Hi, the labs that buy our pipette tips keep asking for a plate to go with them. I'd like us to make a single-use 96-well plate with round wells, for storing, diluting and mixing samples. Plan on 1,000,000 a year, at no more than €0.35 each to make. We're a plastics shop with a cleanroom. Any tool has to open straight, without slides, and nobody is free to trim or assemble: a robot takes the plates off the machine.

It must fit the equipment labs already own. Footprint 127.76 x 85.48 mm and height 14.35 mm, all ±0.25. Wells 12 x 8 at 9 mm pitch, with A1 14.38 mm from the left edge and 11.24 mm from the back. The locating flange is 7.62 mm high on the long sides and 2.41 mm on the ends, ±0.38. Above it the body is 122.5 to 124.5 x 80.5 to 82.3 mm. Lids hang 6.7 mm below the plate's top. Well bottoms sit at least 1 mm above the base, and heating blocks, 110 x 73 mm, take the bottom 2.5 mm of each well.

Each well holds 300 µL with 1 mm to spare below the brim, and gives up its last drop to a pipette. People seal plates with 0.05 mm film and stack them ten high. The plate above mustn't touch the film over the wells, or shift more than 1 mm off centre. A plate turned the wrong way round must be obvious. Someone will lean on it with 100 N to press a mat on, and the wells mustn't touch the bench. Robots grip the long sides with 20 N through 10 mm wide fingers. Full plates are spun at 3,000 x g in carriers whose rubber pad supports the wells from below. It goes into a -80 °C freezer, and empty through a 121 °C autoclave for 20 minutes. Ethanol, DMSO and bleach mustn't hurt it. Keep it under 40 g, since it all ends up as waste.

# The design

**What the standard sizes leave open**

Footprint, height, pitch and flange heights are given. I can choose the well's bore and bottom, what ties the wells together, how plates stack, and the material.

The loads are:
- **Palm:** 100 N over the top. The bottoms have little more than 1 mm before they touch the bench.
- **Robot:** 20 N on a long wall, over 10 mm.
- **Centrifuge:** a full plate weighs about 33 + 96 x 0.3 = 62 g. At 3,000 x g that is 0.062 x 9.81 x 3,000 = 1.8 kN, eighteen times the palm. The pad has to carry this through the well bottoms, not the deck.

**Options weighed**

| Choice | Option | Result |
|---|---|---|
| Body | Solid between the wells | About 99 cm³ of plastic, 90 g: over 40 g, and slow to cool |
| | 1 mm deck with free cups | With clamped edges, thin-plate theory gives 0.024 x 0.0098 x 82⁴ / 1,400 = over 7 mm of sag at 100 N. That overstates large sags, but only 1.1 mm is available, and the holes weaken the deck further |
| | **Deck with cups tied by webs** | Chosen |
| Well bottom | Flat | Liquid stays in the corner |
| | 90° cone | Brim volume about 312 µL, so 300 µL stands 0.3 mm below the brim |
| | **Round** | 339 µL, no corner |
| Material | Polystyrene | Softens near 100 °C; DMSO attacks it |
| | Polycarbonate | DMSO attacks it |
| | Cyclic olefin copolymer | Resists DMSO, but 37 g at €10/kg or more uses the whole €0.35 |
| | **Polypropylene** | Resists all the liquids; about €0.10 of resin at €3/kg |
| Forming | Thermoformed sheet | Each 81 mm² cell stretches to about 290 mm², so 1 mm sheet thins to 0.28 mm on average; no webs |
| | **Injection moulding** | Chosen |

**Fitting 300 µL into 14.35 mm**

The cup bottoms sit 1.1 mm above the base. With a 0.8 mm cup wall the well is 14.35 - 1.1 - 0.8 = 12.45 mm deep. A 6.4 mm bore with 1.5° of taper a side then holds 339 µL, and 300 µL stands about 1.1 mm below the brim. A 6.2 mm bore would leave only 0.5 mm. Water that freezes grows to about 327 µL and still fits.

The 0.8 mm wall also leaves 1.1 mm between neighbouring cups just below their 0.2 mm flare at the deck, which is the thinnest tool steel I want there. In the centrifuge the liquid presses with 0.33 MPa at the bottom. That gives a hoop stress of 0.33 x 2.95 / 0.8 = 1.2 MPa.

**Keeping the bottoms off the bench**

Webs 0.7 mm thick at the deck run along every row and column, 172 between neighbouring cups. They reach from the deck down to 4.5 mm above the base, so the grid is 8.35 mm deep below a 1 mm deck. I stop them there because a heating block reaches up to 1.1 + 2.5 = 3.6 mm.

Ribs carry the grid's load to the skirt: six on each long side, 18 mm apart, and three on each end, 27 mm apart. Each forks to the two nearest cups. The end ribs span a wider gap, so they are 1 mm thick against 0.8 mm on the sides. Their lower edges rise inwards and clear the block's edge by about 0.2 mm.

**Skirt, lid and robot**

The skirt is 1 mm thick. Under a robot finger it bends between the deck and the flange's ledge, 6.45 mm apart. With both edges held, 6 x (20 x 6.45 / 8) / (10 x 1²) = 10 MPa; if they hinge, 19 MPa. Polypropylene yields near 30 MPa. A 0.6 mm wall with hinged edges would reach 54 MPa.

The tall flange is 7.4 mm high, low in its tolerance. A lid's edge hangs at 14.35 - 6.7 = 7.65 mm, so it clears by 0.25 mm. At 7.62 mm the gap would be 0.03 mm.

An 8 mm corner cut at H1 shows and feels which way round the plate is. It cuts only the deck and upper skirt, so the flange still locates at all four corners.

**Stacking over a sealed plate**

Without a stop, the upper cups would land on the lower plate's film. The 18 rib feet therefore end 0.8 mm above the base and rest on a border round the lower deck, 14.15 mm up. The stack's pitch is 13.35 mm, and the upper cups stay 13.35 + 1.1 - 14.35 = 0.1 mm above the lower rims.

The flange wall is 1.25 mm thick, which leaves 0.52 mm of play a side across the width and 0.61 mm along the length. Diagonally that adds up to 0.81 mm. A 1 mm wall would give 0.77 and 0.86 mm, or 1.16 mm diagonally, too much.

**Sealing each mouth**

Each well has its own rim, 8.6 mm across, with a flat land 0.6 mm wide outside a 0.5 mm lead-in. The rims stand 0.2 mm above the border, so film or foil meets them first. Two shallow marking fields lie beside column 12.

**Moulding it with nothing to trim**

| Piece or feature | Material | Process | What it asks of the shape |
|---|---|---|---|
| Plate, 1 off | PP medical | Injection moulding, parted at the flange's lower edge | Walls near 1 mm, no undercuts, steps cored from below |
| Wells | same | 96 polished pins, drawn first while the deck is held | 1.5° taper, round tip |
| Skirt, flanges | same | Straight draw | 1° draft |
| Ribs, webs | same | Slots in the lower half | 0.5° draft; at 0.7 to 1 mm they exceed the usual two thirds of the wall, so roots must be thinned if trials show sink on the rims or skirt |

One valve gate in the middle of the deck feeds everything. The longest flow is about 77 mm to a corner plus 13 mm down, or 90 times the wall, which is easy for polypropylene. An edge gate would scar a locating face. The gate's mark sits in a 0.2 mm recess, 0.7 mm below the rims, with a pad under it that keeps the deck 1 mm thick there.

There is a 3 mm pad amid every four cups, 77 in all. The other 76 take 2.5 mm ejector pins, and a stripper ring pushes under the flange. Small pips sit under the tall flanges and the cut-corner shelf.

At a 20 s cycle, a million plates take about 5,600 hours, so one cavity can do it.

**From press to bag**

There are no bought parts and no assembly. The robot takes the plate out and it cools flat. It is then checked for short shots and leaks, stacked in tens and bagged.

**Check against the brief**

| Target | Verdict |
|---|---|
| Footprint, height | Met as drawn: 127.76 x 85.48 x 14.35 mm. ±0.25 on the length is 0.2%, so shrinkage is to be measured |
| Well grid, A1 | Met: 9 mm; 14.38 and 11.24 mm |
| Flange heights | Met: 7.4 and 2.41 mm |
| Body and lid | Met: 124.2 x 82.1 mm at the lid's edge, 124.0 x 81.9 mm at the top; 0.25 mm over the flange |
| Bottoms, heating block | Met as drawn: 1.1 mm up, which leaves 0.1 mm for the deck to bow, to be measured on first mouldings; about 0.2 mm clear of the ribs |
| 300 µL, 1 mm spare | Met: 1.1 mm |
| Last drop | Served by the round bottom; to be tested |
| Stack shift | Met: 0.81 mm at most, diagonally |
| Film in a stack | To be tested: 0.05 mm left over the film, which slight warp can use up. If it does, the rib feet must reach lower than 0.8 mm above the base before release |
| Orientation | Met: cut corner |
| 100 N palm | To be tested; I estimate 0.5 mm of sag and 13 MPa |
| 20 N grip | Met: 10 to 19 MPa in the skirt wall |
| 3,000 x g on the pad | To be tested; about 1.2 MPa in the cup walls |
| -80 to 121 °C | To be tested for warp in the autoclave, and for cracks after freezing full. Polypropylene is brittle when frozen, so cold plates mustn't be dropped |
| Ethanol, DMSO, bleach | Met by the material |
| Under 40 g | Met: about 36 cm³ x 0.91 = 33 g |
| €0.35 | Not costed. Served by cheap resin, thin walls, one piece and no trimming. Resin leaves €0.25 a plate, or €45 an hour at a 20 s cycle; press, cleanroom, tool, checks and bags have to be priced against that |
| Straight tool, no hand work | Met |

The main weak spot is a hard, flat carrier without a pad. I estimate that full plates touch down there at about 450 x g and come close to yield at 1,000 x g, at the lower edges of the webs. Thicker webs would add sink behind the bores, so I accept that limit, as the brief's carriers have the pad.

design.py (build123d, millimetres) builds the pieces and their assembly, and ends with product, the parts list, where each made piece names the folder of its shop programs. Its other words: bodies: what moves as one, the first standing still; order: each copy with the way it comes from, and how far; carries: the load of its use; yearly: how many are made in a year; spec: the ratings, loads, sizes and flows of such a product.

FILE: design.py
"""96-well polypropylene microplate with round 300 uL wells: one injection moulding."""

from math import atan2, cos, degrees, hypot, radians, sin, sqrt, tan

from build123d import *


# SBS plate (ANSI/SLAS 1 to 3): footprint, height and dual flange
LENGTH, WIDTH, HEIGHT = 127.76, 85.48, 14.35
CORNER_R, SIDE_FLANGE_R = 2, 0.7
END_FLANGE, SIDE_FLANGE = 2.41, 7.4  # the tall flange lies low in the standard's 7.62 +-0.38, so a lid ends above it

# Skirt and deck; SBS top, for a lid or the next plate of a stack
SKIRT_L, SKIRT_W = 124.5, 82.4  # carried down to the base
SKIRT_R = 1
CUT_CORNER = 8  # marks H1
WALL = 1
FLANGE_WALL = 1.25  # leaves 0.5 to 0.6 a side round the plate below
DRAFT, RELIEF_DRAFT = 1, 5  # walls; rims, border, fields and pads
EDGE_R, ROOT_R = 0.3, 0.2  # edges; roots of steps, ribs and cups
RIM_H, BORDER_H, BORDER_W = 0.5, 0.3, 1  # the rims stand above the border, so a seal meets them first
DECK_Z = HEIGHT - RIM_H
UNDER_DECK_Z = DECK_Z - WALL
FIELD_L, FIELD_W, FIELD_DEPTH = 16.5, 3.5, 0.15  # shallow marking fields
FIELD_X, FIELD_PITCH = 59, 27

# Wells 96 (ANSI/SLAS 4): a centred grid, A1 14.38 from the left and 11.24 from the back
COLUMNS, ROWS, PITCH = 12, 8, 9
WELL_D, RIM_D = 6.4, 8.6
LEAD_IN = 0.5  # a 45 degree chamfer at the mouth, for tips and mat plugs
WELL_WALL, WELL_DRAFT = 0.8, 1.5
CUP_Z = 1.1  # the round bottoms clear the bench, and come down on a carrier or nest under load
WELL_DEPTH = HEIGHT - CUP_Z - WELL_WALL  # with a U bottom: 340 uL to the brim
OUTER_X, OUTER_Y = (COLUMNS - 1) * PITCH / 2, (ROWS - 1) * PITCH / 2

# Ribs inside the skirt, and webs from well to well
RIB_DRAFT = 0.5
SIDE_RIBS, SIDE_RIB_PITCH, SIDE_RIB_T = 6, 2 * PITCH, 0.8
END_RIBS, END_RIB_PITCH, END_RIB_T = 3, 3 * PITCH, 1  # fewer and longer, so thicker
SEAT_Z = 0.8  # the rib feet rest on the border of the plate below, and keep the cups off its seal
RIB_FOOT = 3.5  # from the outside of the flange to where a rib's edge starts to rise
FORK, FORK_R, KNEE_R = 5.5, 0.5, 3  # a rib forks this far outside the wells' centres, to two cups
WEB_T, WEB_Z = 0.7, 4.5  # webs and forks leave the round bottoms free for a block or magnet
PIPS, PIP_PITCH, PIP_D, PIP_Z = 3, 4 * PITCH, 1.2, 5  # pips under each tall flange
SHELF_PIP = (-58, -38.5)  # and one under the shelf at the cut corner

# Marks of the mould, on the deck between the wells
PAD_D, PAD_H = 3, 0.2  # an ejector pad under the deck amid every four cups
GATE_RECESS_D, GATE_RECESS_DEPTH = 3, 0.2  # the gate lies in the middle, sunk below the seal


def skirt_outline(inset):
    """The skirt's plan with its cut corner, inset from the outside."""
    with BuildSketch() as outline:
        Rectangle(SKIRT_L - 2 * inset, SKIRT_W - 2 * inset)
        chamfer(outline.vertices().sort_by_distance((-LENGTH, -WIDTH))[0], CUT_CORNER - inset * (2 - sqrt(2)))
        fillet(outline.vertices(), SKIRT_R)
    return outline.sketch


def cove(outline, ledge):
    """The radius at the foot of a step, as far as the ledge under it reaches."""
    z = ledge.center().Z
    with BuildPart() as part:
        Box(2 * LENGTH, 2 * WIDTH, 2 * z)
        extrude(outline, amount=HEIGHT, taper=DRAFT)
        fillet(part.edges(Select.NEW), ROOT_R)
        extrude(ledge, amount=2 * ROOT_R, mode=Mode.INTERSECT)
    return part.part


def stepped_body(top, wall=0, flange_wall=0):
    """Flanges and skirt as one drafted block or, with walls given, the hollow inside them."""
    with BuildSketch() as low_flange:
        RectangleRounded(LENGTH - 2 * flange_wall, WIDTH - 2 * flange_wall, CORNER_R - flange_wall)
    with BuildSketch() as tall_flange:
        RectangleRounded(SKIRT_L - 2 * wall, WIDTH - 2 * flange_wall, SIDE_FLANGE_R)
    steps = [(low_flange.sketch, END_FLANGE - wall), (tall_flange.sketch, SIDE_FLANGE - wall), (skirt_outline(wall), top)]
    ledge = None
    with BuildPart() as body:
        for outline, height in steps:
            extrude(outline, amount=height, taper=DRAFT)
            fillet(body.edges().group_by(Axis.Z)[-1], EDGE_R)
            if ledge:
                add(cove(outline, ledge))
            ledge = body.faces().sort_by(Axis.Z)[-1]
    return body.part


def u_shape(top, wall=0):
    """A well's tapered bore with its round bottom, up to top; with a wall, the cup round it."""
    a = radians(WELL_DRAFT)
    ball_r = (WELL_D / 2 - WELL_DEPTH * tan(a)) * cos(a) / (1 - sin(a))
    centre_z, r = HEIGHT - WELL_DEPTH + ball_r, ball_r + wall
    with BuildPart() as shape:
        with BuildSketch(Plane.XZ):
            with BuildLine():
                bottom = CenterArc((0, centre_z), r, -90, 90 - WELL_DRAFT)
                Polyline(bottom @ 1, (r / cos(a) + (top - centre_z) * tan(a), top), (0, top), bottom @ 0)
            make_face()
        revolve()
    return shape.part


def hanging(outline, top, depth, angle):
    """An outline that hangs from the height top and narrows downward."""
    with BuildPart() as part:
        extrude(outline, amount=-depth)
        draft(part.faces().filter_by(Plane.XY, reverse=True), Plane.YX, angle)
    return Location((0, 0, top)) * part.part


def rib(span, thickness):
    """A rib from the flange (x = span), with a foot to stack on, that forks to two cups at x = 0."""
    from_left = (Align.MIN, Align.CENTER)
    with BuildSketch() as plan:
        with Locations((FORK, 0)):
            Rectangle(span - FORK, thickness, align=from_left)
            for y in (-PITCH / 2, PITCH / 2):
                Rectangle(hypot(FORK, y) - WELL_D / 2, thickness, degrees(atan2(y, -FORK)), from_left)
        fillet(plan.vertices().sort_by_distance((FORK, 0))[:3], FORK_R)
    with BuildPart() as part:
        add(hanging(plan.sketch, DECK_Z, DECK_Z - SEAT_Z, RIB_DRAFT))
        with BuildSketch(Plane.XZ) as relief:
            Polygon((0, SEAT_Z), (span - RIB_FOOT, SEAT_Z), (PITCH / 2, WEB_Z), (0, WEB_Z), align=None)
            fillet(relief.vertices().sort_by_distance((PITCH / 2, WEB_Z))[0], KNEE_R)
        extrude(amount=PITCH, both=True, mode=Mode.SUBTRACT)
    return part.part


def hollow():
    """The room under the deck, less the ribs, with a radius at each rib's root."""
    with BuildPart() as ribs:
        with PolarLocations(OUTER_X, 2), GridLocations(0, END_RIB_PITCH, 1, END_RIBS):
            add(rib(LENGTH / 2 - OUTER_X, END_RIB_T))
        with PolarLocations(OUTER_Y, 2, 90), GridLocations(0, SIDE_RIB_PITCH, 1, SIDE_RIBS):
            add(rib(WIDTH / 2 - OUTER_Y, SIDE_RIB_T))
    with BuildPart() as room:
        add(stepped_body(UNDER_DECK_Z, WALL, FLANGE_WALL))
        add(ribs.part, mode=Mode.SUBTRACT)
        fillet(room.edges(Select.NEW), ROOT_R)
    return room.part


def cup():
    """The outside of a well, flared where it meets the deck."""
    with BuildPart() as part:
        add(u_shape(UNDER_DECK_Z + WALL / 4, WELL_WALL))
        with Locations((0, 0, UNDER_DECK_Z + WALL / 4)):
            Cylinder(PITCH / 2 - ROOT_R, WALL / 2)
        chamfer(part.edges(Select.NEW), ROOT_R)
    return part.part


def bore():
    """The inside of a well, with its lead-in."""
    with BuildPart() as part:
        add(u_shape(HEIGHT))
        with Locations((0, 0, HEIGHT - LEAD_IN)):
            Cone(WELL_D / 2 - LEAD_IN, WELL_D / 2 + LEAD_IN, 2 * LEAD_IN)
    return part.part


def make_plate():
    wells = GridLocations(PITCH, PITCH, COLUMNS, ROWS).locations
    pads = GridLocations(PITCH, PITCH, COLUMNS - 1, ROWS - 1).locations
    pips = GridLocations(PIP_PITCH, WIDTH - 2 * FLANGE_WALL, PIPS, 2).locations
    border_z, pip_top = DECK_Z + BORDER_H, SIDE_FLANGE - WALL / 2
    sunk_deck = hanging(skirt_outline(BORDER_W + DECK_Z * tan(radians(DRAFT))), border_z, BORDER_H, RELIEF_DRAFT)
    field = hanging(RectangleRounded(FIELD_W, FIELD_L, EDGE_R), DECK_Z, FIELD_DEPTH, RELIEF_DRAFT)
    gate_recess = hanging(Circle(GATE_RECESS_D / 2), DECK_Z, GATE_RECESS_DEPTH, RELIEF_DRAFT)
    pad = hanging(Circle(PAD_D / 2), UNDER_DECK_Z, PAD_H, RELIEF_DRAFT)
    pip = hanging(Circle(PIP_D / 2), pip_top, pip_top - PIP_Z, RELIEF_DRAFT)
    row_web = hanging(Rectangle(2 * OUTER_X, WEB_T), UNDER_DECK_Z, UNDER_DECK_Z - WEB_Z, RIB_DRAFT)
    column_web = hanging(Rectangle(WEB_T, 2 * OUTER_Y), UNDER_DECK_Z, UNDER_DECK_Z - WEB_Z, RIB_DRAFT)
    with BuildPart() as plate:
        # Shell: deck, skirt and flanges, with the ribs and pips
        add(stepped_body(border_z))
        add(hollow(), mode=Mode.SUBTRACT)
        with Locations(*pips, SHELF_PIP):
            add(pip)

        # Deck, sunk inside its border, with the marking fields, the gate's recess and the ejector pads
        add([sunk_deck, gate_recess], mode=Mode.SUBTRACT)
        with Locations((FIELD_X, 0)), GridLocations(0, FIELD_PITCH, 1, 2):
            add(field, mode=Mode.SUBTRACT)
        with Locations(*pads):
            add(pad)

        # Cups under the deck, and webs along their rows and columns
        with Locations(*wells):
            add(cup())
        with GridLocations(0, PITCH, 1, ROWS):
            add(row_web)
        with GridLocations(PITCH, 0, COLUMNS, 1):
            add(column_web)

        # Wells: sealing rim and bore
        with Locations(*wells):
            with Locations((0, 0, HEIGHT - RIM_H / 2)):
                Cone(RIM_D / 2 + RIM_H * tan(radians(RELIEF_DRAFT)), RIM_D / 2, RIM_H)
            add(bore(), mode=Mode.SUBTRACT)
    return plate.part


if __name__ == "__main__":
    assembly = Compound(children=[
        Location((0, 0, 0)) * make_plate(),  # Plate-1
    ])

GRIP_Z = (SIDE_FLANGE + DECK_Z) / 2  # fingers take the long walls above the flange
GRIP = [0, -SKIRT_W / 2 + GRIP_Z * tan(radians(DRAFT)), GRIP_Z]
WEIGHT = 0.32  # newtons, empty

product = {
    "name": "96-well round-well microplate, 300 uL",
    "yearly": 1000000,
    "pieces": {"Plate": {"folder": "plate", "material": "PP medical", "finish": "milky clear plastic"}},
    "bodies": {"plate": ["Plate-1"]},
    "order": [{"put": ["Plate-1"]}],
    "carries": [{"on": ["Plate-1"], "newtons": 100}],  # a palm pressing a mat on; a heat sealer's block cradles the round bottoms
    "spec": {
        "size": [LENGTH, WIDTH, HEIGHT],
        "mates": [["Plate-1", "SBS plate"], ["Plate-1", "SBS top"], ["Plate-1", "wells 96"], ["Plate-1", "pitch 9"]],
        "wetted": ["Plate-1"],
        "meets": ["water", "ethanol", "DMSO", "bleach", "autoclave"],
        "range_c": [-80, 121],
        "rcf": 3000,  # on the carrier's rubber pad; full wells bear 1000 on a bare carrier
        "grams": 33,
        "loads": [{"on": "Plate-1", "newtons": 20, "way": [0, 1, 0], "at": GRIP}],
        "acts": [
            {"act": "lift", "mate": "bench", "from": 0, "to": 30, "grip": "Plate-1", "at": GRIP, "by": ["weight"],
             "curve": [[0, 0], [0.2, WEIGHT], [30, WEIGHT]], "source": "worked"},
            {"act": "plate in nest", "mate": "SBS nest", "from": 0, "to": 5, "grip": "Plate-1", "at": GRIP,
             "by": ["the nest's spring on the flange", "the nest's floor"],
             "curve": [[0, 0], [1.5, 3], [2.5, 1.5], [4.8, 1.5], [5, 5]], "source": "usual values"},
            {"act": "plate lid", "mate": "SBS lid", "from": 0, "to": 10, "hold": "Plate-1", "at": [0, 0, HEIGHT],
             "by": ["the lid's weight"], "curve": [[0, 0], [0.2, 0.2], [10, 0.2]], "source": "worked"},
            {"act": "rub film down", "mate": "sealing film", "from": 0, "to": 0.2, "hold": "Plate-1", "at": [0, 0, HEIGHT],
             "by": ["adhesive", "the stiffness of the deck"], "curve": [[0, 0], [0.1, 15], [0.2, 30]], "source": "worked"},
            {"act": "plate grip", "mate": "robot gripper", "from": 0, "to": 0.2, "grip": "Plate-1", "at": GRIP,
             "by": ["the stiffness of the ribbed skirt"], "curve": [[0, 0], [0.1, 10], [0.2, 20]], "source": "worked"},
            {"act": "seal peel", "mate": "sealing film", "from": 0, "to": SKIRT_L, "hold": "Plate-1", "at": [-OUTER_X, -OUTER_Y, HEIGHT],
             "by": ["adhesive"], "curve": [[0, 0], [10, 15], [20, 10], [110, 10], [SKIRT_L, 0]], "source": "usual values"},
        ],
    },
}
